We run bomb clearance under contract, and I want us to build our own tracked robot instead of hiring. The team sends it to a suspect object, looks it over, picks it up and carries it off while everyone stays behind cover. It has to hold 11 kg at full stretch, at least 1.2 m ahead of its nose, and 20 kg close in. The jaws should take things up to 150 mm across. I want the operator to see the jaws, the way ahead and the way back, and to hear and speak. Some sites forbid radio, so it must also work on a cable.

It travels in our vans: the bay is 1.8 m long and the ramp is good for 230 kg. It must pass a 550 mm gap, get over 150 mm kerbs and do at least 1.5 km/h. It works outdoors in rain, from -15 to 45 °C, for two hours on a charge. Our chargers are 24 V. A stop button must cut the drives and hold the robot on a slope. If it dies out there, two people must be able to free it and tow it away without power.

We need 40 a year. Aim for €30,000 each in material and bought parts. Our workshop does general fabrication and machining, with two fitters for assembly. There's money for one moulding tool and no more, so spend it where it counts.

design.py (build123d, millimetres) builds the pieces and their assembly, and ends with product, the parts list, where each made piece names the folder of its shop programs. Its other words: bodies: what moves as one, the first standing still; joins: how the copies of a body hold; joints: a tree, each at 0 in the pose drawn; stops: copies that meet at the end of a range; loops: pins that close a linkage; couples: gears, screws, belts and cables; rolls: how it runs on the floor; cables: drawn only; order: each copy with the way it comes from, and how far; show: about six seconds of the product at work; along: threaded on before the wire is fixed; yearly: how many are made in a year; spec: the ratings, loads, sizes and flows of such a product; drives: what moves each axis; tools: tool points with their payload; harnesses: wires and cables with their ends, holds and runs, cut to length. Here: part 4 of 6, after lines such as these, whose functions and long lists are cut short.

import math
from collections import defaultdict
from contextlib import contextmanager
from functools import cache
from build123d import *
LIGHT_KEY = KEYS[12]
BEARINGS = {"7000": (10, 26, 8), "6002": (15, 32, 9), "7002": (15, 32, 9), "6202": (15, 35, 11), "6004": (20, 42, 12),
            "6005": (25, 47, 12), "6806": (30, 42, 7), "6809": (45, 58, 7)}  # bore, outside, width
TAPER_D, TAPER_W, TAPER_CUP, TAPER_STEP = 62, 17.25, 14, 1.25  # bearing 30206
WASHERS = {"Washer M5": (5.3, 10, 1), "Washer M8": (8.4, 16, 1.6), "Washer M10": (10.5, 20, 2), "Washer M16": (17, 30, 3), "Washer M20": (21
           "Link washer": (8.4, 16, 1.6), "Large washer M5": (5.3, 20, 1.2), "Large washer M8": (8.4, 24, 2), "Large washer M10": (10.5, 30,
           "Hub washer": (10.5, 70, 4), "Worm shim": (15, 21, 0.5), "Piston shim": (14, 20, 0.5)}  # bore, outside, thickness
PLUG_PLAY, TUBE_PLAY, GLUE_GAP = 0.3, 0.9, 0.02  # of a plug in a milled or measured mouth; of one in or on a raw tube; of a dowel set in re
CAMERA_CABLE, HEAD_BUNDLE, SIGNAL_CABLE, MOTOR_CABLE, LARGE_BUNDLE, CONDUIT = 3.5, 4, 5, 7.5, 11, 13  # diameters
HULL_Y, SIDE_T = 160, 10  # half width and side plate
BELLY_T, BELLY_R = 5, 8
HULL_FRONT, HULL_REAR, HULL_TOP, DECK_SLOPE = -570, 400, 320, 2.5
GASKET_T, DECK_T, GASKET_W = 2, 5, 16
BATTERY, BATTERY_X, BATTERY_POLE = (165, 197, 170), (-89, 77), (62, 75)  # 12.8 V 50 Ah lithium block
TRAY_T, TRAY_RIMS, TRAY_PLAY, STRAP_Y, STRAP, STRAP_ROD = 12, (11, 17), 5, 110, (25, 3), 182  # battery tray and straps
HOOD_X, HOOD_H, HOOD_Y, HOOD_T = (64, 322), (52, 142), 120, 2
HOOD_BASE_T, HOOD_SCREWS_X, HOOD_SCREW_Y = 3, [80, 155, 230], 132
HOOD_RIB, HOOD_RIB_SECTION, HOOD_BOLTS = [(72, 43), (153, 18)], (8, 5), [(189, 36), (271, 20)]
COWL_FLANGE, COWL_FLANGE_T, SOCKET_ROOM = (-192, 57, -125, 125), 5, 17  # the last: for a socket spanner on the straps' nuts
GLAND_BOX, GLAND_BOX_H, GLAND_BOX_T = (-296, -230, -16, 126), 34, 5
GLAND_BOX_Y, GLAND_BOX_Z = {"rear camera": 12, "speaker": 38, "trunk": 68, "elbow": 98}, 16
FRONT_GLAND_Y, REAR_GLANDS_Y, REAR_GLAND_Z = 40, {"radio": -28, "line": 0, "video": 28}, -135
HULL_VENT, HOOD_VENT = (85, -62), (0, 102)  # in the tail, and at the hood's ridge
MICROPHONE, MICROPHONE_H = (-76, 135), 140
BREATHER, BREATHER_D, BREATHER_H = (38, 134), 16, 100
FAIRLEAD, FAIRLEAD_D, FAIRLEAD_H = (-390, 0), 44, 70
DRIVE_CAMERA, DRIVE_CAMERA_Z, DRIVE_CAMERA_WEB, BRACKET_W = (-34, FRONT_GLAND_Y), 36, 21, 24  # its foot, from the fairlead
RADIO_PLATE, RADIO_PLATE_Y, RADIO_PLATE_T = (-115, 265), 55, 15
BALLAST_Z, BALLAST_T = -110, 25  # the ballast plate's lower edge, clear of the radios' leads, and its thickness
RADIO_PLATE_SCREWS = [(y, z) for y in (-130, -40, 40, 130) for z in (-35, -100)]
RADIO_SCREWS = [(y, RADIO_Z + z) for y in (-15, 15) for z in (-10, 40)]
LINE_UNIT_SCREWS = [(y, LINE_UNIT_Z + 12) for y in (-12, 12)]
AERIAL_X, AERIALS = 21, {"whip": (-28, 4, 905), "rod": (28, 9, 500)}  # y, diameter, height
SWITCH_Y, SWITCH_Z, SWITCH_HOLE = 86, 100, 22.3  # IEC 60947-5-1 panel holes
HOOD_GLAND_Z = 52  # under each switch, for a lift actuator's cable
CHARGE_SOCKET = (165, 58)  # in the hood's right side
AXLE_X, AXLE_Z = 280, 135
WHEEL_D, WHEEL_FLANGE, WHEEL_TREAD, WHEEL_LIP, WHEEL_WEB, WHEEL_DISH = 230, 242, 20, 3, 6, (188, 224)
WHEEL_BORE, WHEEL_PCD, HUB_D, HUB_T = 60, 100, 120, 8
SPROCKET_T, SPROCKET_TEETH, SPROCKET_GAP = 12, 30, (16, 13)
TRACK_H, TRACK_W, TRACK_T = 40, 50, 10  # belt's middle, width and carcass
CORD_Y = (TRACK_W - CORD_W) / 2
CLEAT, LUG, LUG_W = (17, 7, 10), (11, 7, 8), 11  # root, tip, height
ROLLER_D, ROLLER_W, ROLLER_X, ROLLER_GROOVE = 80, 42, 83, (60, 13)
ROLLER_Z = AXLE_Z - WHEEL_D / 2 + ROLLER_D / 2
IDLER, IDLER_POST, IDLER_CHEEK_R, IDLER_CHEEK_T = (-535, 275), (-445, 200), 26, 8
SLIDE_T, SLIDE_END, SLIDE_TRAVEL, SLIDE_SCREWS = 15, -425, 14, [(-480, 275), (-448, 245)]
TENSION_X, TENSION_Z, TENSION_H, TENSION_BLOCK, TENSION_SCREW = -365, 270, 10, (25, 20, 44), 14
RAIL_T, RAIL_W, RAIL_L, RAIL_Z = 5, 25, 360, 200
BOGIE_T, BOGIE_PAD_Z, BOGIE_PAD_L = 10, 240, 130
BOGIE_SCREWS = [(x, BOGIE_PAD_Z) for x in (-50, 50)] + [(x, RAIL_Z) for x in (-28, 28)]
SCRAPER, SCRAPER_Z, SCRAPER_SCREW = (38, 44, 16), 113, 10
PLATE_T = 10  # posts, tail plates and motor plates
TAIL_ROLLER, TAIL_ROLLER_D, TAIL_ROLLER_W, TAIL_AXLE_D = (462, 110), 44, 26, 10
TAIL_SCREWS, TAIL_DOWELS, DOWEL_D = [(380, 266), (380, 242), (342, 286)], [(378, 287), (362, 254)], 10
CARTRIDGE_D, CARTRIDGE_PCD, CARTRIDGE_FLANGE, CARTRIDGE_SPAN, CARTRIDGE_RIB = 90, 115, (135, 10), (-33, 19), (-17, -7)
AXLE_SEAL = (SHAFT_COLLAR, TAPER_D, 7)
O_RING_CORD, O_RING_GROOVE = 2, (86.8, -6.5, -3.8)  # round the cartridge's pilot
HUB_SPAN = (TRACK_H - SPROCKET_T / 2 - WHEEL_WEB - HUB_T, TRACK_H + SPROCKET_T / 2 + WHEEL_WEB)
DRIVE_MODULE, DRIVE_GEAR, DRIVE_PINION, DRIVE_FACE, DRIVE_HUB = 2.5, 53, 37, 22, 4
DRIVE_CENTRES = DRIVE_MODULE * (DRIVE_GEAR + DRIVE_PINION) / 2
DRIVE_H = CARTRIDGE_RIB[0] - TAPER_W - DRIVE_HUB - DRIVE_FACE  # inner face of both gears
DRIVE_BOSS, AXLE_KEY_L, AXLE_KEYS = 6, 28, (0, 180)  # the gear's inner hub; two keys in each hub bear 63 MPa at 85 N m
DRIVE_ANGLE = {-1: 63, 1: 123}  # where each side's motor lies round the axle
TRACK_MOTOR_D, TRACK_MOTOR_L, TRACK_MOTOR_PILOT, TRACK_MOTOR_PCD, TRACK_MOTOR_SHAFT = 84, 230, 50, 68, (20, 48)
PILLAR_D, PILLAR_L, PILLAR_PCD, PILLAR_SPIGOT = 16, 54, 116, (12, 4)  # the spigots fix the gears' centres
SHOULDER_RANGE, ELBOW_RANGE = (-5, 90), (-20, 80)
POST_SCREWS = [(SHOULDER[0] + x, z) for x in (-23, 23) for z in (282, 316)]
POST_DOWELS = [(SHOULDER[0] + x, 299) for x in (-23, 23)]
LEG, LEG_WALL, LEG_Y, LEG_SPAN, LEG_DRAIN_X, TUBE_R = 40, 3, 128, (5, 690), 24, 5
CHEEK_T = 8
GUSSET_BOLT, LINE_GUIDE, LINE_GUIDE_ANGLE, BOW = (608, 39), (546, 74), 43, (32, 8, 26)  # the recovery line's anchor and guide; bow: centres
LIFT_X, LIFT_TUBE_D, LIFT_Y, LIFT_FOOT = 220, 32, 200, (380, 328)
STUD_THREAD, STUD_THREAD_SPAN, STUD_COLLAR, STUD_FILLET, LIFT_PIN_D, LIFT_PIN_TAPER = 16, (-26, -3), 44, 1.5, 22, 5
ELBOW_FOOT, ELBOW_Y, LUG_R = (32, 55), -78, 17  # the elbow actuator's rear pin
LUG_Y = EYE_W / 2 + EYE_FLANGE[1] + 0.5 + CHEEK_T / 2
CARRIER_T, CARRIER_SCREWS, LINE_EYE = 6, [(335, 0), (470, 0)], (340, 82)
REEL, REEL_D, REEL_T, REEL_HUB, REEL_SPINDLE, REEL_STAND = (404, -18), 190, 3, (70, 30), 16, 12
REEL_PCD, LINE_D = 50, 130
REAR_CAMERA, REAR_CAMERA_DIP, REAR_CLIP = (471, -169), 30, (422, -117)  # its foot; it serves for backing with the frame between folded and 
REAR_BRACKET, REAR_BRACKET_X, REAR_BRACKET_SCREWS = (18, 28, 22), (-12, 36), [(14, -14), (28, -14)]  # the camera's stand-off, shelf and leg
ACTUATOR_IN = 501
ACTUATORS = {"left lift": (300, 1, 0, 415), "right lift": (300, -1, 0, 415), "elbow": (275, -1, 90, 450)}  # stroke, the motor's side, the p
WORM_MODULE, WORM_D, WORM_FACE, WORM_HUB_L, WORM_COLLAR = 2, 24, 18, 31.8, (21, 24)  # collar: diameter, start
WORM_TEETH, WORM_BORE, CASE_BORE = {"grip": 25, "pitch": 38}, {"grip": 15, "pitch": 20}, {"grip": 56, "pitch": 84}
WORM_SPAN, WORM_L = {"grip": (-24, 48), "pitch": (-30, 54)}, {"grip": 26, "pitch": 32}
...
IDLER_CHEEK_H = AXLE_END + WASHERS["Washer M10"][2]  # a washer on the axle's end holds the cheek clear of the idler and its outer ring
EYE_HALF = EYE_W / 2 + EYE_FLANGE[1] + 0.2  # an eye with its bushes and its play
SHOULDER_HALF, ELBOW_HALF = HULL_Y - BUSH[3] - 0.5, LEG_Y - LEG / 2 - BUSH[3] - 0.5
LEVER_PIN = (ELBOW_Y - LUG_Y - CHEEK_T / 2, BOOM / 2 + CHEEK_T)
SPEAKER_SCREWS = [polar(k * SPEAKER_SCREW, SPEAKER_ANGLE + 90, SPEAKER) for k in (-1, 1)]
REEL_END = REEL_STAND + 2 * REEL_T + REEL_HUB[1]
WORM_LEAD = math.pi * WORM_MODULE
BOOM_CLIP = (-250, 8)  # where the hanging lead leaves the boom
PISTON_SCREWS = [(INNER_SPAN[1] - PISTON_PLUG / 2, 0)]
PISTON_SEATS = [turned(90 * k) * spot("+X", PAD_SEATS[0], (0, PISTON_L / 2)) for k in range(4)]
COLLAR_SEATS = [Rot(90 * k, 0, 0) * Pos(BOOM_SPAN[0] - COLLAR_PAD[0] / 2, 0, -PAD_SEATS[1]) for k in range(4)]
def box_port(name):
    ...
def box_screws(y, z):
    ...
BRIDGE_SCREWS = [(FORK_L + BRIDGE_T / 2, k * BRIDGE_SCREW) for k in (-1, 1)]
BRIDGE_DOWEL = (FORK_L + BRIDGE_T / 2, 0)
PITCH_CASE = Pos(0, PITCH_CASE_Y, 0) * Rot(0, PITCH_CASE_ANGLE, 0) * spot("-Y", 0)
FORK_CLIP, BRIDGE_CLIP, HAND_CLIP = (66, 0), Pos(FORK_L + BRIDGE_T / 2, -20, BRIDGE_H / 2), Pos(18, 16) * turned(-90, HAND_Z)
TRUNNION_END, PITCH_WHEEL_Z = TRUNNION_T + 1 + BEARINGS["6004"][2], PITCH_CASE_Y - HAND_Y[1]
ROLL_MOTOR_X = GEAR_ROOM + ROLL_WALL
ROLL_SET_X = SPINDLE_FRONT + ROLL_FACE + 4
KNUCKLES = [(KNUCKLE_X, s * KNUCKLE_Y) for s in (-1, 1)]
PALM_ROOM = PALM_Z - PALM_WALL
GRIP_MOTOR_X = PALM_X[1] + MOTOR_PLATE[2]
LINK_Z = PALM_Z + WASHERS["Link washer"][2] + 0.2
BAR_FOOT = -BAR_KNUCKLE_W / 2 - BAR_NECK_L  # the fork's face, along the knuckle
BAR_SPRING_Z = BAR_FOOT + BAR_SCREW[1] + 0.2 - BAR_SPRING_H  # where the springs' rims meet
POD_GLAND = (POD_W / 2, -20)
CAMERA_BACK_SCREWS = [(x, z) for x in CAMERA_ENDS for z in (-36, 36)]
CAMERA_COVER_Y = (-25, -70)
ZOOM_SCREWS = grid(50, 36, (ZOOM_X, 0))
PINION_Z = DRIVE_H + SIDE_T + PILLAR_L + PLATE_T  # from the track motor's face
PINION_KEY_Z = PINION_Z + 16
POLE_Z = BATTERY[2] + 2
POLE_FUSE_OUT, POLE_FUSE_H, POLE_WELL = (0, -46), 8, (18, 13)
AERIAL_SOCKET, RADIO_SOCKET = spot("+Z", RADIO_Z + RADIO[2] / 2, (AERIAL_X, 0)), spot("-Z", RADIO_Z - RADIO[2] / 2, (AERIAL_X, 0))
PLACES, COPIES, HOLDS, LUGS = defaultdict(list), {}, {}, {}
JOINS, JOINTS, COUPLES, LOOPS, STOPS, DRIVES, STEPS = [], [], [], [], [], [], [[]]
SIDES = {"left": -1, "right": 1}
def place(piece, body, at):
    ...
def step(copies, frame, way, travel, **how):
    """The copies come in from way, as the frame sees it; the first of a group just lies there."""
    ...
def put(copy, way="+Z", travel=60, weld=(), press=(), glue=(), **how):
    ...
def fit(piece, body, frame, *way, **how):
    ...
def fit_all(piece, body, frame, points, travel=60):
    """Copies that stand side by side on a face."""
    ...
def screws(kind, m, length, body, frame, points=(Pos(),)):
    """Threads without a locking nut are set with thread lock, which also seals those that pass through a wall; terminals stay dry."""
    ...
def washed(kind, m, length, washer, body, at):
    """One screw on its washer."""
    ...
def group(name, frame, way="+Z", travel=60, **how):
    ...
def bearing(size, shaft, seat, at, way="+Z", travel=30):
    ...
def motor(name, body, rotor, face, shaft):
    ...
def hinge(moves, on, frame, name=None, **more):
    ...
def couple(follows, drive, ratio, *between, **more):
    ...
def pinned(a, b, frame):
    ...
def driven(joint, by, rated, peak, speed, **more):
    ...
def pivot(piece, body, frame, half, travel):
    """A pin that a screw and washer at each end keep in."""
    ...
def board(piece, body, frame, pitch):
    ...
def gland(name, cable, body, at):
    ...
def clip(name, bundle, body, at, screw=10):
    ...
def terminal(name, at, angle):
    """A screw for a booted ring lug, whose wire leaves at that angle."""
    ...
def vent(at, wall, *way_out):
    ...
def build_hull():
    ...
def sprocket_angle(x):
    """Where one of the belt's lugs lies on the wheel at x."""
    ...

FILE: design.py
def build_drive_axle(side, s):
    body, fixed = f"{side} track", across(s, HULL_Y, (AXLE_X, AXLE_Z))
    at = across(s, HULL_Y, (AXLE_X, AXLE_Z), sprocket_angle(AXLE_X))
    hinge(body, "hull", across(-1, -s * HULL_Y, (AXLE_X, AXLE_Z)))
    with group(f"{side} axle", at, "+Z", 80):
        cartridge, shaft = fit("Cartridge", "hull", fixed), place("Drive shaft", body, at)
        bearing("30206", shaft, cartridge, at * spot("-Z", CARTRIDGE_RIB[0]))
        fit("Cone spacer", body, at * Pos(0, 0, CARTRIDGE_RIB[0] - TAPER_STEP))
        bearing("30206", shaft, cartridge, at * spot("+Z", CARTRIDGE_RIB[1]))
        put(shaft, "+Z", 90)
        fit("Axle seal", "hull", at * Pos(0, 0, CARTRIDGE_SPAN[1] - AXLE_SEAL[2]), press=[cartridge])
        fit("Cartridge O-ring", "hull", at * Pos(0, 0, sum(O_RING_GROOVE[1:]) / 2), "-Z")
        for z in AXLE_KEYS_Z:
            for angle in AXLE_KEYS:
                fit("Axle key", body, at * turned(angle, z), "+X", 10)
    screws("Button", 8, 20, "hull", fixed, spots("+Z", CARTRIDGE_FLANGE[1], ring(CARTRIDGE_PCD, 6, 30)))
    gear = fit("Drive gear", body, at * Pos(0, 0, DRIVE_H), "-Z", 40)
    washed("Cap", 10, 20, "End washer", body, at * spot("-Z", GEAR_SPAN[0]))
    return gear


def build_track_motor(side, s, gear):
    rotor, angle = f"{side} track motor", DRIVE_ANGLE[s]
    centre, y = polar(DRIVE_CENTRES, angle, (AXLE_X, AXLE_Z)), INSIDE_Y - PILLAR_L - PLATE_T
    mesh = angle + 180 + (180 - (sprocket_angle(AXLE_X) - angle) * DRIVE_GEAR) / DRIVE_PINION
    face, shaft = across(s, y, centre, angle), across(s, y, centre, mesh)
    with group(rotor, face, path=[direction(face, z=-PILLAR_SPIGOT[1] - 0.5), direction(face, 7, 0, 0), [-20 * (s < 0), 0, 25], [0, 0, 150]]):
        parts = motor("Track motor", "hull", rotor, face, shaft)
        fit("Track motor plate", "hull", face)
        screws("Countersunk", 6, 20, "hull", face, spots("+Z", PLATE_T, ring(TRACK_MOTOR_PCD, 4)))
        fit("Pinion key", rotor, shaft * Pos(0, 0, PINION_KEY_Z), "+X", 10)
        pinion = fit("Drive pinion", rotor, shaft * Pos(0, 0, PINION_Z))
        screws("Set", 5, 8, rotor, shaft * spot("+Y", PINION_HUB[0] / 2, (0, PINION_Z + DRIVE_FACE + 7)))
        fit_all("Motor pillar", "hull", face, spots("+Z", PLATE_T, ring(PILLAR_PCD, 3, 0)))
        screws("Countersunk", 8, 25, "hull", face, spots("-Z", 0, ring(PILLAR_PCD, 3, 0)))
    screws("Countersunk", 8, 25, "hull", face, spots("+Z", HULL_Y - y, ring(PILLAR_PCD, 3, 0)))
    couple(rotor, f"{side} track", s * DRIVE_GEAR / DRIVE_PINION, pinion, gear)
    driven(f"{side} track", parts, 85, 150, 252, brake=True)


def build_wheels(side, s):
    """The endless belt slides on from the side, over the sprockets, before the outer wheel halves and all three rollers."""
    body, track = f"{side} front wheel", f"{side} track"
    front, rear = (across(s, HULL_Y, (x, AXLE_Z), sprocket_angle(x)) for x in (-AXLE_X, AXLE_X))
    inner, middle, outer = spot("-Z", TRACK_H - SPROCKET_T / 2), Pos(0, 0, TRACK_H - SPROCKET_T / 2), Pos(0, 0, TRACK_H + SPROCKET_T / 2)
    hinge(body, "hull", across(-1, -s * (HULL_Y + TRACK_H), (-AXLE_X, AXLE_Z)))
    axle = fit("Stub axle", "hull", front)
    fit("Washer M20", "hull", front * spot("-Z", -SIDE_T), "+Z", 35)
    fit("Locking nut M20", "hull", front * spot("-Z", -SIDE_T - WASHERS["Washer M20"][2]), "+Z", 35)
    with group(f"{side} front hub", front):
        hub = fit("Front hub", body, front)
        bearing("6005", axle, hub, front * Pos(0, 0, HUB_SPAN[0]), "-Z")
        bearing("6005", axle, hub, front * spot("-Z", HUB_SPAN[1]), "-Z")
    washed("Cap", 10, 20, "Large washer M10", "hull", front * Pos(0, 0, HUB_SPAN[1] + 0.2))
    fit("Wheel half", body, front * inner, "-Z")
    wheels = {body: fit("Front sprocket", body, front * middle)}

    hub = fit("Drive hub", track, rear)
    with group(f"{side} drive wheel", rear):
        fit("Wheel bush", track, rear * Pos(0, 0, HUB_SPAN[0] + HUB_T))
        fit("Drive wheel half", track, rear * inner)
        sprocket = fit("Sprocket", track, rear * middle)
        screws("Countersunk", 6, 16, track, rear * inner, spots("+Z", WHEEL_WEB, WHEEL_SCREWS))

    with group(f"{side} belt", rear, "+Z", 80):
        belt = fit("Track", "hull", Pos(0, s * (HULL_Y + TRACK_H), 0))
        JOINS.extend([belt, fit("Track cord", "hull", COPIES[belt][1] * Pos(0, k * CORD_Y), in_place="wound"), "overmould"] for k in (-1, 1))  # in the belt's mould

    fit("Wheel half", body, front * outer)
    screws("Cap", 8, 35, body, front, spots("+Z", HUB_SPAN[1], ring(WHEEL_PCD, 4)))
    fit("Drive wheel half", track, rear * outer)
    JOINS.extend([pin, hub, "snap"] for pin in fit_all("Lock pin", track, rear, spots("+Z", HUB_SPAN[1], LOCK_PINS)))
    screws("Countersunk", 6, 16, track, rear * outer, spots("+Z", WHEEL_WEB, WHEEL_SCREWS))
    washed("Cap", 10, 20, "Hub washer", track, rear * Pos(0, 0, HUB_END))
    return belt, sprocket, wheels


def build_roller(body, at, angle, inward):
    """It is built up on its upright axle: the roller is pressed over the first bearing, whose outer ring lies on a ring anvil, and a flat punch
    presses the second by both its rings. It comes in from the side, that far inside the belt, and its groove then goes over the lugs."""
    hinge(body, "hull", at * Pos(0, 0, TRACK_H))
    x, z = polar(inward, angle)
    with group(body, at, path=[point(Pos(), x, 0, z), direction(at, z=70)]):
        roller, axle = place("Roller", body, at * Pos(0, 0, TRACK_H)), fit("Roller axle", "hull", at)
        bearing("6202", axle, roller, at * Pos(0, 0, ROLLER_SPAN[0]), "+Z", 50)
        put(roller)
        bearing("6202", axle, roller, at * spot("-Z", ROLLER_SPAN[1]), "-Z")
    return {body: roller}


def build_running_gear(side, s, hull_side):
    out = "+Y" if s > 0 else "-Y"

    def plate(piece, h, t):
        return fit(piece, "hull", Pos(0, s * (HULL_Y + h + t / 2), 0), out)

    def on(h, points):
        return [across(s, HULL_Y + h, p) for p in points]

    for at in on(-SIDE_T, POST_DOWELS + TAIL_DOWELS):
        fit(f"Dowel {DOWEL_D}x20", "hull", at, glue=[hull_side])
    plate("Shoulder post", 0, PLATE_T)
    screws("Cap", 8, 20, "hull", Pos(), [across(-s, -INSIDE_Y, p) for p in POST_SCREWS])
    plate("Tail plate", 0, PLATE_T)
    screws("Button", 8, 20, "hull", Pos(), on(PLATE_T, TAIL_SCREWS))
    tail = on(PLATE_T, [TAIL_ROLLER])[0]
    hinge(f"{side} tail roller", "hull", tail)
    fit("Tail roller", f"{side} tail roller", tail * Pos(0, 0, 0.3))
    fit("Tail roller screw", "hull", tail)

    plate("Side rail", 0, RAIL_T)
    plate("Bogie pad", 0, RAIL_T)
    plate("Bogie", RAIL_T, BOGIE_T)
    screws("Button", 8, 25, "hull", Pos(), on(RAIL_T + BOGIE_T, BOGIE_SCREWS))
    plate("Idler slide", 0, SLIDE_T)
    upper, lower = on(SLIDE_T, SLIDE_SCREWS)
    washed("Cap", 8, 25, "Washer M8", "hull", lower)  # left slack until the belt is tensioned

    belt, sprocket, wheels = build_wheels(side, s)
    for name, x in (("front", -ROLLER_X), ("rear", ROLLER_X)):
        wheels |= build_roller(f"{side} {name} roller", on(0, [(x, ROLLER_Z)])[0], 90, LUG[2] + 2)
        washed("Button", 10, 60, "Washer M10", "hull", on(AXLE_END, [(x, ROLLER_Z)])[0])
        block = on(RAIL_T + BOGIE_T, [(x, SCRAPER_Z)])[0]
        fit("Scraper", "hull", block)
        screws("Cap", 5, 55, "hull", block, spots("+Z", SCRAPER[1], [(-SCRAPER_SCREW, 0), (SCRAPER_SCREW, 0)]))
    wheels |= build_roller(f"{side} idler", on(0, [IDLER])[0], -24, 30)
    fit("Idler post", "hull", on(SLIDE_T, [IDLER_POST])[0])
    fit("Washer M10", "hull", on(AXLE_END, [IDLER])[0], "+Z", 10)
    plate("Idler cheek", IDLER_CHEEK_H, IDLER_CHEEK_T)
    screws("Button", 10, 70, "hull", Pos(), on(IDLER_CHEEK_H + IDLER_CHEEK_T, [IDLER, IDLER_POST]))
    block = on(0, [(TENSION_X, TENSION_Z)])[0]
    with group(f"{side} tensioner", block, "+Z", 80):
        fit("Tension block", "hull", block)
        fit("Nut M10", "hull", block * spot("+X", TENSION_BLOCK[0] / 2, (0, TENSION_H)))
        screws("Hexagon", 10, 90, "hull", block * spot("+X", SLIDE_END - TENSION_X + 90, (0, TENSION_H)))
    screws("Cap", 6, 30, "hull", block, spots("+Z", TENSION_BLOCK[1], [(0, -TENSION_SCREW), (0, TENSION_SCREW)]))
    washed("Cap", 8, 25, "Washer M8", "hull", upper)
    COUPLES.extend({"follows": body, "drive": f"{side} track", "between": [wheel, sprocket], "belt": belt} for body, wheel in wheels.items())


def build_channels():
    """The channel harnesses are clipped into the empty hull, before motors, batteries and deck."""
    board("Controller board", "hull", SHELF, CONTROLLER[1])
    for name, y in REAR_GLANDS_Y.items():
        gland(name, SIGNAL_CABLE, "hull", DECK * spot("+X", HULL_REAR, (y, REAR_GLAND_Z)))
    for k, at in enumerate(TRAY_CLIPS):
        clip(f"tray {k}", LARGE_BUNDLE, "hull", FLOOR * at)


def build_bays():
    """Batteries, deck and drive boards."""
    for x, angle in zip(BATTERY_X, (0, 180)):
        fit("Battery", "hull", FLOOR * Pos(x, 0) * turned(angle), "+Z", 220)
        top, ends = FLOOR * Pos(x, 0, BATTERY[2]), [(0, -STRAP_Y), (0, STRAP_Y)]
        fit_all("Battery rod", "hull", FLOOR * Pos(x, 0), spots("+Z", STRAP_ROD + 1, ends))
        fit("Battery strap", "hull", top)
        fit_all("Locking nut M6", "hull", top, spots("+Z", STRAP[1], ends), 15)
    fit("Battery link", "hull", FLOOR * Pos(0, -BATTERY_POLE[1], POLE_Z))
    screws("Hexagon", 6, 12, "hull", FLOOR, spots("+Z", POLE_Z + 2, [(x, -BATTERY_POLE[1]) for x in POLE_X]))
    plus, minus = (FLOOR * Pos(x, BATTERY_POLE[1], POLE_Z) for x in POLE_X)
    fuse = fit("Pole fuse", "hull", plus)
    screws("Hexagon", 6, 12, "hull", plus * Pos(0, 0, 2))
    fit("Pole cap", "hull", plus * Pos(0, 0, POLE_WELL[1]), press=[fuse])
    terminal("plus", plus * Pos(*POLE_FUSE_OUT, POLE_FUSE_H), -45)
    terminal("minus", minus, -80)

    fit("Deck gasket", "hull", DECK, "+Z", 150)
    with group("deck", ON_DECK, "+Z", 150):
        fit("Slot liner", "hull", ON_DECK, glue=[fit("Deck", "hull", ON_DECK)])
        fit("Breather", "hull", ON_DECK * Pos(*BREATHER))
        fit("Gland nut", "hull", ON_DECK * spot("-Z", -DECK_T, BREATHER), "+Z", 15)
    screws("Button", 5, 16, "hull", ON_DECK, spots("+Z", 0, deck_screws(*DECK_SPAN)))
    fit("Microphone", "hull", ON_DECK * Pos(*MICROPHONE))
    for (piece, at), pole in zip(POWER_UNITS.items(), UNIT_POLES):
        fit(piece, "hull", ON_DECK * at)
        screws("Button", 5, 10, "hull", ON_DECK * at, spots("+Z", 5, UNIT_FEET))
        terminal(piece.lower(), ON_DECK * at * Pos(*pole, UNIT_H), -90)
    fit("Bus bar", "hull", ON_DECK * Pos(0, 0, UNIT_H))
    screws("Hexagon", 6, 12, "hull", ON_DECK, spots("+Z", UNIT_H + 2, BUS_BAR))
    for at in (ON_DECK * at for at in DRIVE_BOARDS):
        fit_all("Heat block", "hull", at, spots("+Z", 0, HEAT_BLOCKS_AT))
        fit_all("Thermal pad", "hull", at, spots("+Z", STANDOFF - HEAT_PAD_T, HEAT_BLOCKS_AT))
        board("Drive board", "hull", at, DRIVE_BOARD[1])
        screws("Cap", 3, 16, "hull", at, spots("+Z", STANDOFF + BOARD_T, BRIDGE_CLAMPS))
    fit("Gland box gasket", "hull", ON_DECK)
    fit("Gland box", "hull", ON_GASKET)
    screws("Cap", 4, 40, "hull", ON_GASKET, spots("+Z", GLAND_BOX_H, GLAND_BOX_SCREWS))
    for name, y in GLAND_BOX_Y.items():
        gland(name, {"trunk": CONDUIT, "elbow": MOTOR_CABLE}.get(name, SIGNAL_CABLE), "hull", ON_GASKET * spot("+X", GLAND_BOX[1], (y, GLAND_BOX_Z)))
    gland("drive camera", SIGNAL_CABLE, "hull", ON_GASKET * spot("-X", GLAND_BOX[0], (FRONT_GLAND_Y, GLAND_BOX_Z)))
    fit("Hood gasket", "hull", ON_DECK, "+Z", 100)
    build_hood()
    fit("Battery gasket", "hull", ON_DECK)
    fit("Battery cover", "hull", ON_GASKET)
    screws("Button", 5, 12, "hull", ON_GASKET, spots("+Z", COWL_FLANGE_T, COWL_SCREWS))


def build_hood():
    """It is wired on the bench; its leads are long enough to be plugged in while it is held above the deck."""
    with group("hood", HOOD, "+Z", 100):
        base = fit("Hood base", "hull", HOOD * Pos(0, 0, -HOOD_BASE_T))
        hood = fit("Hood", "hull", HOOD, weld=[base])
        for s, piece, out in zip(SIDES.values(), ("Hood side", "Hood socket side"), ("-Y", "+Y")):
            wall = fit(piece, "hull", HOOD * Pos(0, s * (HOOD_Y - HOOD_T / 2)), weld=[base, hood])
            fit("Hood rib", "hull", HOOD * Pos(0, s * (HOOD_Y + HOOD_RIB_SECTION[1] / 2)), out, weld=[wall])
        for (side, s), switch in zip(SIDES.items(), ("Stop button", "Key switch")):
            screws("Button", 6, 10, "hull", HOOD, [across(s, HOOD_Y, p) for p in HOOD_BOLTS])
            fit_all("Locking nut M6", "hull", HOOD, [across(-s, HOOD_T - HOOD_Y, p) for p in HOOD_BOLTS], 12)
            gland(f"{side} lift", MOTOR_CABLE, "hull", HOOD * spot("+X", HOOD_X[1], (s * SWITCH_Y, HOOD_GLAND_Z)))
            fit("Panel nut", "hull", HOOD * spot("-X", HOOD_X[1] - HOOD_T, (s * SWITCH_Y, HOOD_GLAND_Z)), "+Z", 15)
            panel = HOOD * spot("+X", HOOD_X[1], (s * SWITCH_Y, SWITCH_Z))
            fit(switch, "hull", panel)
            fit(switch + " contacts", "hull", panel * Pos(0, 0, -HOOD_T), "-Z", 14)
        fit("Charge socket", "hull", HOOD * spot("+Y", HOOD_Y, CHARGE_SOCKET))
        fit("Panel nut", "hull", HOOD * spot("-Y", HOOD_Y - HOOD_T, CHARGE_SOCKET), "+Z", 15)
        vent(HOOD * spot("+X", HOOD_X[1], HOOD_VENT), HOOD_T, direction(HOOD, z=-40), [-60, 0, 0], [0, 0, -110])
    screws("Button", 5, 10, "hull", HOOD, spots("+Z", 0, HOOD_SCREWS))


def build_covers():
    """Lids that have no gasket are bedded in sealant."""
    fit("Pod lid", "camera bar", POD_FLOOR * Pos(0, POD_W + LID_T / 2), "+Y")
    screws("Button", 4, 10, "camera bar", POD_FLOOR, spots("+Y", POD_W + LID_T, POD_SCREWS))
    fit("Hatch gasket", "hull", DECK)
    with group("hatch", ON_DECK):
        post = ON_DECK * Pos(*FAIRLEAD)
        fit("Hatch", "hull", ON_DECK)
        fit("Fairlead post", "hull", post)
        screws("Cap", 5, 12, "hull", post, spots("-Z", -DECK_T, ring(FAIRLEAD_D - 14, 3, 0)))
        with group("drive camera", post):
            fit("Camera bracket", "hull", post * turned(DRIVE_CAMERA_ANGLE))
            fit("Small camera", "hull", post * Pos(*DRIVE_CAMERA, DRIVE_CAMERA_Z))
            screws("Button", 6, 12, "hull", post * spot("-Z", DRIVE_CAMERA_Z - LID_T, DRIVE_CAMERA))
        fit("Eye bolt", "hull", post * Pos(0, 0, FAIRLEAD_H + LID_T))
    screws("Button", 5, 16, "hull", ON_DECK, spots("+Z", 0, deck_screws(*HATCH_SPAN)))
    front = HOLDS["drive camera gland"]["by"]
    fit("Cable gaiter", "hull", COPIES[front][1], "+Z", 18, press=[front])

    with group("radio", MAST, "+X"):
        plate = fit("Radio plate", "hull", MAST)
        fit("Ballast plate", "hull", MAST * Pos(RADIO_PLATE_T, 0), "+X", weld=[plate])
        fit("Line unit", "hull", MAST, "-X")
        screws("Cap", 5, 25, "hull", MAST, spots("+X", RADIO_PLATE_T, LINE_UNIT_SCREWS))
        for unit, (kind, (y, *_)) in zip(("Radio", "Video transmitter"), AERIALS.items()):
            back = MAST * Pos(RADIO_PLATE_T, y)
            fit(unit, "hull", back, "+X")
            screws("Cap", 5, 25, "hull", back, spots("-X", -RADIO_PLATE_T, RADIO_SCREWS))
            fit(f"{kind.capitalize()} aerial", "hull", back * AERIAL_SOCKET)
    screws("Cap", 5, 45, "hull", MAST, spots("+X", RADIO_PLATE_T + BALLAST_T, RADIO_PLATE_SCREWS))


def worm_frame(kind, case, tooth):
    """A worm's place in its case, when the wheel's first tooth stands at that angle."""
    return case * spot("+X", 0, (WORM_CENTRES[kind], 0)) * turned(180 + WORM_TEETH[kind] * (tooth - 90))


def fit_tip_bearing(kind, worm, case):
    bearing("7000", worm, case, COPIES[worm][1] * Pos(0, 0, WORM_SPAN[kind][0]), "+Z", 90)


def screw_in_worm(kind, worm, case):
    """It winds in through its wheels, and is pressed into both bearings against the anvil; the end cap follows.
    The shim is picked to leave 0.05 of end play at most under the motor's plate."""
    rotor, at = COPIES[worm]
    seat = at * Pos(0, 0, WORM_SPAN[kind][1] - BEARINGS["7002"][2])
    put(worm, "+Z", 90, lead=round(WORM_LEAD, 4), at=point(at))
    fit("Worm shim", rotor, seat * Pos(0, 0, -WASHERS["Worm shim"][2]), "+Z", 15)
    bearing("7002", worm, case, seat)
    fit("End cap", COPIES[case][0], at * spot("-Z", WORM_SPAN[kind][0] - END_WALL[kind]), "+Z", 15, press=[case])


def build_plated_motor(name, body, rotor, face, shaft):
    with group(f"{rotor} motor", face, "-Z"):
        parts = motor(name, body, rotor, face, shaft)
        fit("Motor plate", body, face)
        screws("Countersunk", 4, 16, body, face, spots("+Z", MOTOR_PLATE[2], ring(MOTORS["42"][4], 4)))
    return parts


def build_actuator(name, base, lever, foot, eye, motor_way):
    """From the pin at foot on the body base to the pin at eye on the body lever."""
    barrel, rod, piece = f"{name} barrel", f"{name} rod", f"{name.capitalize()} actuator"
    (stroke, _, angle, _), along = ACTUATORS[name], Vector(eye) - Vector(foot)
    at, out = Location(Plane(foot, x_dir=motor_way(along.normalized()), z_dir=along)), along.length - ACTUATOR_IN
    parts = [place(piece, barrel, at), place(piece + " rod", rod, at * Pos(0, 0, out)), place(piece + " guide", barrel, at)]
    hinge(barrel, base, at * turned(angle) * spot("+Y", 0))
    hinge(rod, barrel, at, type="slide", range=[round(-out, 3), round(stroke - out, 3)])
    pinned(rod, lever, at * turned(angle, along.length) * spot("+Y", 0))
    STOPS.extend({"joint": rod, "at": end, "between": parts[1::-1]} for end in JOINTS[-1]["range"])
    return parts


def build_upper_arm():
    hinge("arm", "hull", ARM * spot("-Y", 0), "shoulder", range=list(SHOULDER_RANGE))
    with group("arm", ARM, "+X", 120):
        tube = fit("Shoulder tube", "arm", ARM * spot("+Y", 0))
        for k in (1, -1):
            fit("Anchor lug", "arm", ARM * Pos(0, ELBOW_Y + k * LUG_Y), "-Y", 120, weld=[tube])
        legs = []
        for s, out in ((-1, "-Y"), (1, "+Y")):
            legs.append(fit("Leg", "arm", ARM * Pos(0, s * LEG_Y), "+X", weld=[tube]))
            for seat in spots("+Y", s * LEG_Y - LEG / 2 + LEG_WALL, CARRIER_SCREWS):
                fit("Leg spacer", "arm", ARM * seat, weld=[legs[-1]])
            fit("Shoulder cheek", "arm", ARM * Pos(0, s * (ARM_Y + CHEEK_T / 2)), out, weld=[tube, legs[-1]])
            fit("Elbow plate", "arm", ARM * Pos(0, s * (ARM_Y + CHEEK_T / 2)), out, weld=[legs[-1]])
        lift = ARM * spot("+Y", 0, (LIFT_X, 0))
        fit("Lift tube", "arm", lift, "+Z", 350, weld=legs)
        for s, leg in zip(SIDES.values(), legs):
            fit("Tube plug", "arm", ARM * spot("+X", LEG_SPAN[1], (s * LEG_Y, 0)), press=[leg])
            fit("Pivot bush", "arm", ARM * across(s, SHOULDER_HALF), press=[tube])
            guide = ARM * across(s, ARM_Y + CHEEK_T, LINE_GUIDE, LINE_GUIDE_ANGLE)
            fit("Line guide", "arm", guide)
            screws("Button", 4, 16, "arm", guide, spots("-Z", -CHEEK_T, ring(BOW[0], 2, 0)))
            washed("Hexagon", 8, 10, "Washer M8", "arm", ARM * across(s, ARM_Y + CHEEK_T, GUSSET_BOLT))
        fit("Lift pin", "arm", lift, "+Z", 420)
        screws("Set", 5, 6, "arm", lift * spot("+X", (LIFT_PIN_D - PLUG_PLAY) / 2 + 6))
    pivot("Shoulder pin", "hull", ARM * spot("+Y", 0), HULL_Y + PLATE_T, 350)

    for side, s in SIDES.items():
        stud = across(s, HULL_Y, LIFT_FOOT)
        fit("Lift stud", "hull", stud)
        fit("Washer M16", "hull", stud * spot("-Z", 0), "+Z", 30)
        fit("Locking nut M16", "hull", stud * spot("-Z", -WASHERS["Washer M16"][2]), "+Z", 30)
        foot, eye = across(s, LIFT_Y, LIFT_FOOT), ARM * across(s, LIFT_Y, (LIFT_X, 0))
        with group(f"{side} lift", stud, "+Z", 120):
            parts = build_actuator(f"{side} lift", "hull", "arm", point(foot), point(eye), lambda v: (v.Z, 0, -v.X))
            step(parts, stud, "+Z", 120)
            fit("Actuator sleeve", f"{side} lift barrel", COPIES[parts[0]][1] * spot("-Z", ACTUATORS[f"{side} lift"][3]), "-Z", 220, press=parts[:1])
        for body, at in (("hull", foot), ("arm", eye)):
            fit("Circlip 20", body, at * Pos(0, 0, EYE_HALF), "+Z", 15)
    driven("shoulder", parts[:2], 600, 1100, 4)  # 2 x 7500 N on levers of 84 at least, kept in step by their potentiometers; one actuator is named

    outer = ARM_Y + CARRIER_T
    at = ARM * across(-1, outer, REEL)
    with group("reel carrier", ARM, "-Y"):
        fit("Reel carrier", "arm", ARM * Pos(0, CARRIER_T / 2 - outer))
        fit("Reel spindle", "arm", at)
        screws("Countersunk", 8, 20, "arm", at * spot("-Z", -CARRIER_T))
        fit("Speaker", "arm", SPEAKER_BACK)
        screws("Button", 6, 12, "arm", ARM, spots("-Y", -outer, SPEAKER_SCREWS))
        foot = ARM * REAR_CAMERA_FOOT
        with group("rear camera", ARM, "-Y"):
            fit("Rear bracket", "arm", foot)
            fit("Small camera", "arm", foot)
            screws("Button", 6, 12, "arm", foot * spot("-Z", -LID_T))
        screws("Button", 5, 8, "arm", foot, spots("+Y", LID_T - REAR_BRACKET[0], REAR_BRACKET_SCREWS))
        clip("carrier", SIGNAL_CABLE, "arm", ARM * across(-1, outer, REAR_CLIP, 115), 8)
    screws("Button", 6, 55, "arm", ARM, spots("-Y", -outer, CARRIER_SCREWS))
    fit_all("Locking nut M6", "arm", ARM, spots("+Y", LEG - ARM_Y, CARRIER_SCREWS), 12)
    with group("reel", at):
        hub = fit("Reel hub", "reel", at * Pos(0, 0, REEL_STAND + REEL_T))
        for face in (at * spot("-Z", REEL_STAND + REEL_T), at * Pos(0, 0, REEL_END - REEL_T)):
            flange = fit("Reel flange", "reel", face)
            screws("Button", 4, 10, "reel", face, spots("+Z", REEL_T, ring(REEL_PCD, 4)))
        JOINS.append([fit("Recovery line", "reel", COPIES[hub][1], in_place="wound"), hub, "linked"])
    washer = fit("Reel spring", "arm", at * Pos(0, 0, REEL_END))
    fit("Reel knob", "arm", at * Pos(0, 0, REEL_END + WASHERS["Reel spring"][2]))
    hinge("reel", "arm", at, holds_by=[washer, flange])

def build_boom():
    hinge("boom", "arm", ELBOW * spot("+Y", 0), "elbow", range=list(ELBOW_RANGE))
    hinge("inner boom", "boom", TUBES * spot("-X", 0), "extension", type="slide", range=[0, EXTENSION])
    with group("boom", ELBOW, "+Z", 150):
        tube, outer = fit("Elbow tube", "boom", ELBOW * spot("+Y", 0)), place("Outer boom", "boom", TUBES)
        plates = [fit("Cradle plate", "boom", ELBOW * Pos(0, s * (BOOM + CHEEK_T) / 2), out, 100, weld=[tube]) for s, out in ((-1, "-Y"), (1, "+Y"))]
        for k in (1, -1):
            fit("Elbow lever", "boom", ELBOW * Pos(0, ELBOW_Y + k * LUG_Y), "-Y", weld=[tube])
        saddle = fit("Saddle", "boom", ON_SADDLE, weld=[put(outer, weld=plates)])
        fit("Boom collar", "boom", TUBES, "-X", weld=[outer])
        fit("Junction box", "boom", JUNCTION, weld=[saddle])
        for s, out in ((-1, "-Y"), (1, "+Y")):
            fit("Tool rail", "boom", TUBES * Pos(0, s * (BOOM + TOOL_RAIL[3]) / 2), out, weld=[outer])
        for s in SIDES.values():
            fit("Pivot bush", "boom", ELBOW * across(s, ELBOW_HALF), press=[tube])

        with group("inner boom", TUBES, "-X", 500):
            inner = fit("Inner boom", "inner boom", TUBES)
            fit("Wrist bridge", "inner boom", WRIST, "-X", weld=[inner])
            fit("Collar cap", "boom", TUBES * spot("-X", COLLAR_SPAN[0]), "-Z", 470)
            fit("Boom wiper", "boom", TUBES * spot("+X", COLLAR_SPAN[0]), "+Z", 470)
            for seat in COLLAR_SEATS[::-1]:
                pad = fit("Collar pad", "boom", TUBES * seat * Pos(0, 0, SLIDE_SHIM_T), "-Z", 10)
                fit("Collar shim", "boom", TUBES * seat, "-Z", 10)
            piston = fit("Boom piston", "inner boom", TUBES * spot("+X", INNER_SPAN[1]))
            for way, z in (("+Z", INNER / 2), ("-Z", -INNER / 2)):
                screws("Countersunk", 4, 12, "inner boom", TUBES, spots(way, z, PISTON_SCREWS))
            nut = fit("Boom nut", "inner boom", TUBES * spot("-X", INNER_SPAN[1] + PISTON_L), "-Z")
            screws("Set", 5, 8, "inner boom", COPIES[piston][1] * spot("+Y", BOOM_NUT[2] / 2 + 8, (0, PISTON_L / 2)))
            for seat in PISTON_SEATS:
                fit("Piston shim", "inner boom", COPIES[piston][1] * seat, "+Z", 10)
                fit("Piston pad", "inner boom", COPIES[piston][1] * seat * Pos(0, 0, SLIDE_SHIM_T), "+Z", 10)
            for way, z in (("+Z", INNER / 2), ("-Z", -INNER / 2)):
                strip = fit("Stop strip", "inner boom", TUBES * spot(way, z), "+Z", 10, glue=[inner])
        screws("Button", 4, 12, "boom", TUBES, spots("-X", COLLAR_SPAN[0] - COLLAR_CAP_T, grid(*COLLAR_SCREWS)))
        for s in SIDES.values():
            screws("Button", 6, 8, "boom", TUBES, [across(s, BOOM / 2 + TOOL_RAIL[3], (x, 0)) for x in TOOL_RAIL_SCREWS])
        tail = fit("Boom tail", "boom", TUBES, "+X", 170)
        screws("Button", 5, 12, "boom", TUBES, spots("-Z", -BOOM / 2, TAIL_BLOCK_SCREWS))
        face = TUBES * spot("-X", TAIL_BLOCK[1] + MOTOR_PLATE[2])
        with group("boom screw", face, "-Z", 520):
            screw = fit("Boom screw", "boom screw", face)
            bearing("6002", screw, tail, face * Pos(0, 0, MOTOR_PLATE[2]), "-Z")
            fit("Circlip 15", "boom screw", face * spot("-Z", MOTOR_PLATE[2]), "+Z", 15)
            parts = build_plated_motor("Boom motor", "boom", "boom screw", face, face)
            screws("Set", 5, 6, "boom screw", face * spot("+X", MOTOR_FLAT + 6, (0, SET_SCREW_Z)))
        screws("Cap", 4, 16, "boom", face, spots("-Z", 0, TIES))
    pivot("Elbow pin", "arm", ELBOW * spot("+Y", 0), ARM_Y + CHEEK_T, 330)
    STOPS.extend([{"joint": "extension", "at": 0, "between": [nut, tail]}, {"joint": "extension", "at": EXTENSION, "between": [strip, pad]}])
    couple("boom screw", "extension", -360 / BOOM_LEAD, screw, nut, unit=True)
    driven("extension", parts, 500, 1000, 20)

    foot, eye = ARM * spot("+Y", 0, ELBOW_FOOT), ELBOW * spot("+Y", 0, ELBOW_EYE)
    parts = build_actuator("elbow", "arm", "boom", point(foot, z=ELBOW_Y), point(eye, z=ELBOW_Y), lambda v: (0, 1, 0))
    step(parts, ARM, "+Z", 150)
    pivot("Anchor pin", "arm", foot, ARM_Y + CHEEK_T, 330)
    pivot("Lever pin", "boom", eye * Pos(0, 0, sum(LEVER_PIN) / 2), (LEVER_PIN[1] - LEVER_PIN[0]) / 2, 140)
    driven("elbow", parts[:2], 320, 600, 4)  # 7500 N on a lever of 85 at least; the stroke ends 24 short of the dead centre


def build_hand():
    roll = WRIST * spot("+X", 0)
    hinge("gripper", "hand", roll, "wrist roll")
    housing, spindle = fit("Roll housing", "hand", WRIST), place("Roll spindle", "gripper", roll)
    face = WRIST * spot("-X", ROLL_MOTOR_X, (-ROLL_CENTRES, 0))
    small = WRIST * spot("+X", SPINDLE_FRONT, (-ROLL_CENTRES, 0)) * turned(-90)
    shaft = small * spot("-Z", MOTOR_SHAFT_L)
    driven("wrist roll", motor("Roll motor", "hand", "roll motor", face, shaft), 20, 30, 48)
    fit("Roll key", "roll motor", shaft * Pos(0, 0, ROLL_KEY_Z), "+X", 8)
    screws("Countersunk", 4, 12, "hand", face, spots("+Z", ROLL_WALL, ring(MOTORS["42"][4], 4)))
    fit("Motor seal", "hand", WRIST * spot("+X", HAND_X[1] - MOTOR_SEAL[2], (-ROLL_CENTRES, 0)), press=[housing])
    bearing("6809", spindle, housing, roll * Pos(0, 0, GEAR_ROOM), "-Z")
    bearing("6809", spindle, housing, roll * spot("-Z", HAND_X[1]), "-Z")
    put(spindle, "-Z", 130)
    fit("Circlip 45", "gripper", roll * Pos(0, 0, HAND_X[1]), "+Z", 15)
    couple("roll motor", "wrist roll", ROLL_GEAR / ROLL_PINION, fit("Roll pinion", "roll motor", small, "-Z"), spindle)
    screws("Set", 4, 6, "roll motor", small * spot("-X", -ROLL_HUB / 2, (0, ROLL_FACE + 4)))
    screws("Set", 6, 6, "hand", WRIST * spot("+Z", HAND_Z, (ROLL_SET_X, -ROLL_CENTRES)))
    cover = fit("Roll cover", "hand", WRIST * Pos(HAND_X[0], 0), "-X")
    screws("Countersunk", 4, 12, "hand", WRIST, spots("-X", HAND_X[0] - HAND_COVER_T, HAND_SCREWS))
    fit("Roll seal", "hand", WRIST * spot("-X", HAND_X[0]), press=[cover])
    build_gripper()
    with group("tail cap", roll, "+Z", 45):
        cap, plug = fit("Tail cap", "hand", roll * Pos(0, 0, HAND_X[1])), place("Spindle plug", "gripper", roll * spot("-Z", SPINDLE_REAR))
        fit_slip_ring("Slip ring", ROLL_RING, cap, plug, "-Z")
        put(plug, "+Z", 20, glue=[spindle])
    screws("Cap", 4, 25, "hand", roll, spots("+Z", HAND_X[1] + TAIL_CAP_L, grid(2 * TAIL_CAP_SCREW, 2 * TAIL_CAP_SCREW)))
    with group("hand camera", WRIST):
        fit("Hand bracket", "hand", WRIST * Pos(0, HAND_CAMERA[1]))
        fit("Small camera", "hand", WRIST * Pos(*HAND_CAMERA, HAND_BRACKET[3]))
        screws("Button", 6, 12, "hand", WRIST * spot("-Z", HAND_BRACKET[3] - LID_T, HAND_CAMERA))
    screws("Button", 4, 10, "hand", WRIST, spots("+Z", HAND_Z + LID_T, HAND_BRACKET_SCREWS))
    trunnions = []
    for piece, way, y in zip(("Idle trunnion", "Drive trunnion"), ("-Y", "+Y"), HAND_Y):
        trunnions.append(fit(piece, "hand", WRIST * spot(way, y)))
        screws("Countersunk", 5, 16, "hand", WRIST * spot(way, y), spots("+Z", TRUNNION_T, TRUNNION_SCREWS))
    return trunnions


def fit_slip_ring(name, at, seat, driver, way):
    """Set in silicone adhesive, which lets go for a repair."""
    parts = [place(name, COPIES[seat][0], at), place(name + " rotor", COPIES[driver][0], at)]
    step(parts, at, way, 40)
    JOINS.extend([[parts[0], seat, "glue"], [parts[1], driver, "glue"]])


def build_gripper():
    face, teeth = WRIST * spot("-X", GRIP_MOTOR_X), WORM_TEETH["grip"]
    cases = {side: WRIST * spot("-Z" if s > 0 else "+Z", 0, (KNUCKLE_X, s * KNUCKLE_Y)) for side, s in SIDES.items()}
    at = worm_frame("grip", cases["left"], GRIP_ANGLE)
    with group("grip motor", face, "+Z", 110):
        fit("Gripper back", "gripper", WRIST)
        parts = motor("Grip motor", "gripper", "grip worm", face, at * spot("-Z", GRIP_MOTOR_X - KNUCKLE_X))
        screws("Countersunk", 3, 16, "gripper", face, spots("+Z", MOTOR_PLATE[2], ring(MOTORS["36"][4], 4)))
    screws("Countersunk", 4, 20, "gripper", face, spots("+Z", MOTOR_PLATE[2], ring(SPINDLE_PCD, 4, 0)))
    driven("left finger link", parts, 45, 58, 15)  # 6 N m x 25 at a starting efficiency of 0.31: 250 N at each jaw
    with group("palm", WRIST, "-X", 40):
        palm, worm = fit("Gripper body", "gripper", WRIST), place("Worm", "grip worm", at)
        fit_tip_bearing("grip", worm, palm)
        for (side, case), knuckle, half_turn in zip(cases.items(), KNUCKLES, (0, 180)):
            link, keyed = f"{side} finger link", case * turned(GRIP_ANGLE + half_turn)
            fit("Finger bush", "gripper", WRIST * spot("+Z", -PALM_ROOM, knuckle), press=[palm])
            wheel = fit("Worm wheel", link, keyed, "-Z" if half_turn else "+Z")
            with group(link, WRIST):
                fit("Finger shaft", link, keyed)
                fit("Wheel key", link, keyed, "+X", 10)
            hinge(link, "gripper", case, range=[-GRIP_ANGLE, GRIP_OPEN - GRIP_ANGLE])
            couple(*((link, "grip worm", -1 / teeth, wheel, worm) if half_turn else ("grip worm", link, -teeth, worm, wheel)))
        screw_in_worm("grip", worm, palm)
    screws("Cap", 5, 90, "gripper", WRIST, spots("-X", PALM_X[0], PALM_TIES))
    with group("gripper lid", WRIST):
        lid = fit("Gripper lid", "gripper", WRIST * Pos(0, 0, PALM_Z))
        for knuckle in KNUCKLES:
            fit("Finger bush", "gripper", WRIST * spot("-Z", PALM_ROOM, knuckle), press=[lid])
    screws("Countersunk", 4, 16, "gripper", WRIST, spots("+Z", PALM_Z, PALM_SCREWS))

    for side, case in cases.items():
        link, finger, knuckle = f"{side} finger link", f"{side} finger", case * spot("-Z", 0)
        tip = knuckle * Pos(*polar(LINK_L, 180 - GRIP_ANGLE))
        hinge(finger, link, tip)
        faces = {"first": spot("+Z", PALM_Z), "second": spot("-Z", -PALM_Z)}
        for name, face in faces.items():
            lying = turned(-GRIP_ANGLE) * face * Pos(0, 0, LINK_Z - PALM_Z + LINK_T / 2)
            fit("Link washer", "gripper", knuckle * Pos(*LINK_OFFSET) * face, "+Z", 10)
            fit("Drive link", link, knuckle * lying, "+Z", 15)
            washed("Button", 5, 10, "Large washer M5", link, knuckle * lying * Pos(0, 0, LINK_T / 2))
            idle = f"{side} {name} idle link"
            fit("Idle link", idle, knuckle * Pos(*LINK_OFFSET) * lying, "+Z", 15)
            fit("Link screw", "gripper", knuckle * Pos(*LINK_OFFSET) * face, "+Z", 20)
            hinge(idle, "gripper", knuckle * Pos(*LINK_OFFSET) * face)
            pinned(idle, finger, tip * Pos(*LINK_OFFSET) * face)
        with group(finger, tip, "-X"):
            jaw = fit("Finger", finger, tip)
            for s, z in grid(2, JAW_GROOVE + FINGER_TIP[1]):
                flank = Pos(JAW_X, JAW_Y + JAW_DEPTH) * turned(-s * JAW_SLOPE, z) * Pos(s * PAD_AT, 0)
                for seat in (flank, Pos(JAW_X + s * (JAW_HALF + PAD[0] / 2), JAW_Y, z)):
                    fit("Finger pad", finger, tip * seat * Pos(0, -PAD[1] / 2), "-Y", 10, glue=[jaw])
            for face in faces.values():
                fit_all("Link washer", finger, tip, [face, Pos(*LINK_OFFSET) * face], 10)
        for face in faces.values():
            fit_all("Link screw", finger, tip, [face, Pos(*LINK_OFFSET) * face], 20)


def build_wrist():
    hinge("hand", "inner boom", WRIST * spot("+Y", 0), "wrist pitch", range=[-90, 90])
    for s, y in zip(SIDES.values(), FORK_Y):
        fit("Dowel 8x20", "inner boom", WRIST * across(s, s * y - FORK_T, BRIDGE_DOWEL), glue=["Wrist bridge-1"])
    frame = WRIST * PITCH_CASE
    cheek = fit("Fork cheek right", "inner boom", WRIST * Pos(0, FORK_Y[1]), "+Y")
    screws("Countersunk", 8, 25, "inner boom", WRIST, spots("+Y", FORK_Y[1] + FORK_T, BRIDGE_SCREWS))
    with group("hand", WRIST, "-Y"):
        idle, drive = build_hand()
        bearing("6004", drive, cheek, WRIST * spot("+Y", FORK_Y[1]), "+Z", 60)
    fit("Wheel spacer", "hand", COPIES[drive][1] * Pos(0, 0, TRUNNION_END))
    fit("Pitch key", "hand", COPIES[drive][1] * Pos(0, 0, PITCH_WHEEL_Z), "+X", 10)
    at, plate = worm_frame("pitch", frame, PITCH_CASE_ANGLE), WORM_SPAN["pitch"][1] + MOTOR_PLATE[2]
    worm, face = place("Pitch worm", "pitch worm", at), frame * spot("-X", plate, (WORM_CENTRES["pitch"], 0))
    with group("pitch case", WRIST, "+Y"):
        case = fit("Wrist gear case", "inner boom", frame)
        fit_tip_bearing("pitch", worm, case)
    couple("pitch worm", "wrist pitch", WORM_TEETH["pitch"], worm, fit("Pitch wheel", "hand", frame * turned(PITCH_CASE_ANGLE), "-Z"))
    washed("Button", 8, 16, "Large washer M8", "hand", frame * spot("-Z", -WORM_HUB_L / 2))
    screw_in_worm("pitch", worm, case)
    fit("Case lid", "inner boom", frame * spot("-Z", -CASE_T / 2))
    screws("Cap", 5, 55, "inner boom", frame, spots("-Z", -CASE_T / 2 - CASE_LID_T, grid(*CASE_TIES)))
    parts = build_plated_motor("Pitch motor", "inner boom", "pitch worm", face, at * spot("-Z", plate))
    screws("Cap", 4, 16, "inner boom", face, spots("-Z", 0, TIES))
    driven("wrist pitch", parts, 45, 58, 15)  # 4.5 N m x 38 gives 53 at a starting efficiency of 0.31
    cheek = fit("Fork cheek left", "inner boom", WRIST * Pos(0, FORK_Y[0] - FORK_T / 2), "-Y")
    screws("Button", 8, 25, "inner boom", WRIST, spots("-Y", FORK_Y[0] - FORK_T, BRIDGE_SCREWS))
    bearing("6004", idle, cheek, WRIST * spot("-Y", FORK_Y[0]))
    cap = WRIST * spot("-Y", FORK_Y[0] - FORK_T)
    fit("Bearing cap", "inner boom", cap)
    screws("Button", 4, 16, "inner boom", cap, spots("+Z", CAP_T, ring(CAP_PCD, 4)))


def build_camera_bar():
    body, along, clamp, foot = "camera bar", CAMERA_BAR * spot("-X", 0), CAMERA_BAR * Pos(LAMP_X, 0), CAMERA_BAR * spot("-Y", -BAR_FOOT)
    stop = fit(f"Dowel {BAR_STOP_D}x16", "inner boom", foot * Pos(BAR_STOP_R, 0, -8), glue=["Fork cheek left-1"])
    washer = fit("Knuckle washer", "inner boom", foot)
    with group("camera bar", CAMERA_BAR, "-Y"):
        knuckle = fit("Bar knuckle", body, CAMERA_BAR * spot("-Y", 0))
        fit("Bar tube", body, along, press=[knuckle])
        fit("Rod plug", body, along * Pos(0, 0, BAR_ROD_SPAN[1]), press=[fit("Bar rod", body, along, "+Z", 80)])
        screws("Set", 6, 10, body, along * spot("-Y", -BAR_ROD_D / 2 - 10, (0, BAR_SET_X)))
        fit("Lamp clamp", body, clamp, "-X", 240)
        screws("Set", 6, 10, body, clamp * Pos(0, 0, BAR_ROD_D / 2 + 10))
        fit("Work lamp", body, WORK_LAMP, "-Z", 20)
        screws("Set", 4, 4, body, clamp * spot("-Z", -LAMP_DROP - LAMP_NECK / 2 - 4))
        with group("pod", POD_FLOOR, "+Y"):
            pod, z = fit("Camera pod", body, POD_FLOOR), POD_WINDOW[0]
            fit("Pod window", body, POD_FLOOR * spot("-X", POD[0][0] + WINDOW_T + 1, (POD_CAMERA[1], z)), glue=[pod])
            fit("Small camera", body, POD_FLOOR * Pos(*POD_CAMERA, POD_PLINTH[1]), "+Y")
            screws("Button", 6, 35, body, POD_FLOOR * spot("-Z", POD[1][1], POD_CAMERA))
            screws("Button", 5, 6, body, POD_FLOOR, spots("-Y", 0, POD_PLUGS))
            gland("pod", CAMERA_CABLE, body, POD_FLOOR * spot("+X", POD[2][0], POD_GLAND))
        screws("Button", 5, 25, body, CAMERA_BAR, spots("-Y", -BAR_ROD_D / 2, [(x, 0) for x in POD_ROD_SCREWS]))
    for way, back in (("+Y", "-Z"), ("-Y", "+Z")):
        fit("Knuckle spring", "inner boom", CAMERA_BAR * spot(way, -BAR_SPRING_Z), back)
    fit("Knuckle screw", "inner boom", foot, "+Z", 110)
    hinge(body, "inner boom", CAMERA_BAR * spot("+Y", 0), range=[0, BAR_RANGE], holds_by=[washer, knuckle])
    STOPS.extend({"joint": body, "at": end, "between": [knuckle, stop]} for end in (0, BAR_RANGE))


def build_head_hub(neck, spindle):
    """The spindle takes its first bearing on the bench, and presses it into the hub by a forked shim between flange and outer ring.
    A bolt through the spindle then draws the second in, by a plate on both its rings."""
    hub = fit("Head hub", "head", neck, "-Z")
    screws("Cap", 4, 10, "head", neck, spots("-Z", HEAD_Z[0] - 5, ring(HEAD_HUB_PCD, 4)))
    with group(spindle + " with bearing", neck, "-Z"):
        put(spindle)
        bearing("6806", spindle, hub, neck * Pos(0, 0, HEAD_HUB[0]), "+Z", 50)
    bearing("6806", spindle, hub, neck * spot("-Z", HEAD_HUB[1]), "-Z")


def build_head_drive(axis, neck, body, set_angle, lean, pillars, motor_screws):
    """The gear on an axis's spindle, which stands at lean, and the motor on its shelf. A key drives the gear, and a circlip keeps the spindle in its hub."""
    rotor, keyed = f"{axis} motor", neck * turned(set_angle + lean)
    big = keyed * Pos(0, 0, NECK_L - HEAD_FACE)
    small = neck * Pos(HEAD_CENTRES, 0) * turned(set_angle + (180 - lean * HEAD_GEAR) / HEAD_PINION, NECK_L - HEAD_FACE)
    face, (m, points) = neck * spot("-Z", HEAD_SHELF[1], (HEAD_CENTRES, 0)), motor_screws
    fit("Head key", body, keyed * Pos(0, 0, NECK_KEY_Z), "+X", 8)
    gear = fit("Head gear", body, big, "+Z", 25)
    fit(f"Circlip {NECK_D}", body, keyed * Pos(0, 0, NECK_L), "+Z", 10)
    screws("Set", 4, 4, body, big * spot("+X", NECK_D / 2 - LIGHT_KEY[2] + LIGHT_KEY[1] + 4, (0, -4)))
    shelf = place(f"{axis.capitalize()} shelf", "head", neck * Pos(0, 0, HEAD_SHELF[0]))
    if axis == "pan":
        fit_slip_ring("Neck slip ring", PAN_RING, "Head spindle-1", shelf, "+Z")
    fit_all("Head pillar", "head", neck, spots("+Z", HEAD_Z[0] + HEAD_WALL, pillars), 20)
    with group(rotor, neck, "+Z", 30):
        put(shelf)
        parts = motor(rotor.capitalize(), "head", rotor, face, small * spot("-Z", HEAD_SHELF[1] + HEAD_FACE - NECK_L))
        screws("Countersunk", m, 16, "head", face, spots("+Z", HEAD_SHELF[1] - HEAD_SHELF[0], points))
        pinion = fit("Head pinion", rotor, small, "-Z")
        screws("Set", 4, 6, rotor, small * spot("+X", MOTOR_FLAT + 6, (0, HEAD_FACE + 4)))
    screws("Countersunk", 4, 40, "head", neck, spots("-Z", HEAD_Z[0], pillars))
    couple(rotor, axis, (-1 if axis == "pan" else 1) * HEAD_GEAR / HEAD_PINION, pinion, gear)
    return parts


def build_head():
    pan, tilt = HEAD * PAN_NECK, HEAD * TILT_NECK
    hinge("head", "boom", HEAD, "pan", range=[-180, 180])
    hinge("camera", "head", tilt, "tilt", range=[-75 - TILT_ANGLE, 75 - TILT_ANGLE])
    with group("head", HEAD):
        fit("Head housing", "head", HEAD)
        screws("Button", 5, 6, "head", HEAD, spots("-Y", HEAD_Y[0], HEAD_PLUGS))
        clip("head", HEAD_BUNDLE, "head", HEAD * across(1, HEAD_Y[0] + HEAD_WALL, HEAD_CLIP, 180), 8)
        for neck, spindle in ((pan, place("Head spindle", "boom", pan * turned(-90))), (tilt, place("Head spindle", "camera", tilt * turned(90 + TILT_ANGLE)))):
            build_head_hub(neck, spindle)
        driven("pan", build_head_drive("pan", pan, "boom", -90, 0, PAN_PILLARS, (3, ring(MOTORS["36"][4], 4))), 3, 6, 30)
        driven("tilt", build_head_drive("tilt", tilt, "camera", 90, TILT_ANGLE, TILT_PILLARS, (4, TILT_MOTOR_SCREWS)), 5, 10, 20)
    screws("Cap", 4, 16, "boom", HEAD, spots("-Z", -SADDLE_T, ring(NECK_PCD, 4)))

    inside = CAMERA * Pos(0, -CAMERA_BACK_T)
    with group("camera", CAMERA, "-Y"):
        fit("Camera back", "camera", CAMERA * Pos(0, -CAMERA_BACK_T / 2))
        front = fit("Camera front", "camera", CAMERA * Pos(CAMERA_ENDS[0], 0), "-Y")
        fit("Camera rear", "camera", CAMERA * Pos(CAMERA_ENDS[1], 0), "-Y")
        screws("Button", 4, 12, "camera", CAMERA, spots("+Y", 0, CAMERA_BACK_SCREWS))
        fit("Camera window", "camera", inside * spot("-X", CAMERA_X[0] + VISOR + WINDOW_T + 1, (-ZOOM[1] / 2, 0)), glue=[front])
        fit("Head lamp", "camera", CAMERA_LAMP, "-Z", 20)
        screws("Set", 4, 4, "camera", CAMERA * spot("-Y", CAMERA_T - CAMERA_W, (CAMERA_ENDS[0], 0)))
        fit("Zoom camera", "camera", inside, "+Z")
        screws("Button", 4, 12, "camera", CAMERA, spots("+Y", 0, ZOOM_SCREWS))
    screws("Button", 4, 12, "camera", inside, spots("-Y", 0, ring(NECK_PCD, 4)))
    clip("camera", HEAD_BUNDLE, "camera", inside * across(-1, 0, CAMERA_CLIP, -90), 8)
    fit("Camera cover", "camera", CAMERA, "-Y", 100)
    for way, z in (("+Z", CAMERA_H / 2), ("-Z", -CAMERA_H / 2)):
        screws("Button", 4, 10, "camera", CAMERA, spots(way, z, [(x, y) for x in CAMERA_ENDS for y in CAMERA_COVER_Y]))
    fit("Head lid", "head", HEAD * Pos(0, HEAD_Y[1] + LID_T / 2), "+Y")
    screws("Button", 4, 10, "head", HEAD, spots("+Y", HEAD_Y[1] + LID_T, HEAD_SCREWS))


def build_junction():
    board("Boom board", "boom", JUNCTION, BOOM_BOARD[1])
    for name in BOX_SOCKETS:
        fit(f"{name.capitalize()} socket", "boom", JUNCTION * box_port(name), "+Z", 15)
    gland("boom motor", SIGNAL_CABLE, "boom", JUNCTION * box_port("boom motor"))
    clip("boom", LARGE_BUNDLE, "boom", TUBES * across(-1, BOOM / 2, BOOM_CLIP, 125), 6)
    clip("fork", LARGE_BUNDLE, "inner boom", WRIST * across(-1, FORK_T - FORK_Y[0], FORK_CLIP, 32))
    clip("bridge", HEAD_BUNDLE, "inner boom", WRIST * BRIDGE_CLIP)
    clip("hand", HEAD_BUNDLE, "hand", WRIST * HAND_CLIP)
    fit("Junction lid", "boom", JUNCTION * Pos(0, 0, BOX[2]), "+Z", 25)
    lid = box_screws(BOX[1] / 2, BOX[2] - BOX_LID[1] / 2)
    for pair in (lid[:2], lid[2:]):
        screws("Button", 4, 10, "boom", JUNCTION, pair)


def build_robot():
    hull_sides = build_hull()
    vent(DECK * spot("+X", HULL_REAR, HULL_VENT), BELLY_T, [-60, 0, 0], [0, 0, 120])
    build_channels()
    gears = {side: build_drive_axle(side, s) for side, s in SIDES.items()}
    for side, s in SIDES.items():
        build_track_motor(side, s, gears[side])
    for side, s in SIDES.items():
        build_running_gear(side, s, hull_sides[s])
    build_bays()
    build_upper_arm()
    build_boom()
    build_wrist()
    build_camera_bar()
    build_head()
    build_junction()
    build_covers()


build_robot()



POWER, BUS, ENCODERS = ["+24V", "GND"], ["BUS_A", "BUS_B"], ["ENCODER_A", "ENCODER_B"]


def servo(name, signals=ENCODERS):
    """A motor's two leads on the outer pins, and its absolute encoder between them. The boom's six encoders share an RS-485 line, and answer in turn with a checksum."""
    return [name + "1", "+5V", "GND", *signals, name + "2"]


def actuator(name):
    """Likewise, with a potentiometer and the end switches' signal."""
    return servo(name, (name + "_POS", name + "_END"))


def video(name):
    """A picture and its screen, which meets ground only at the controller."""
    return [name + "_VIDEO", name + "_SCREEN"]


def link_lines(name):
    return [name + line for line in ("_ORDERS", "_REPORTS", "_SOUND", "_VOICE")]


AUX, RADIO_FEED, ARM_CAMERAS = ["AUX", "GND"], ["RADIO_AUX", "GND"], ("HEAD", "POD", "HAND")
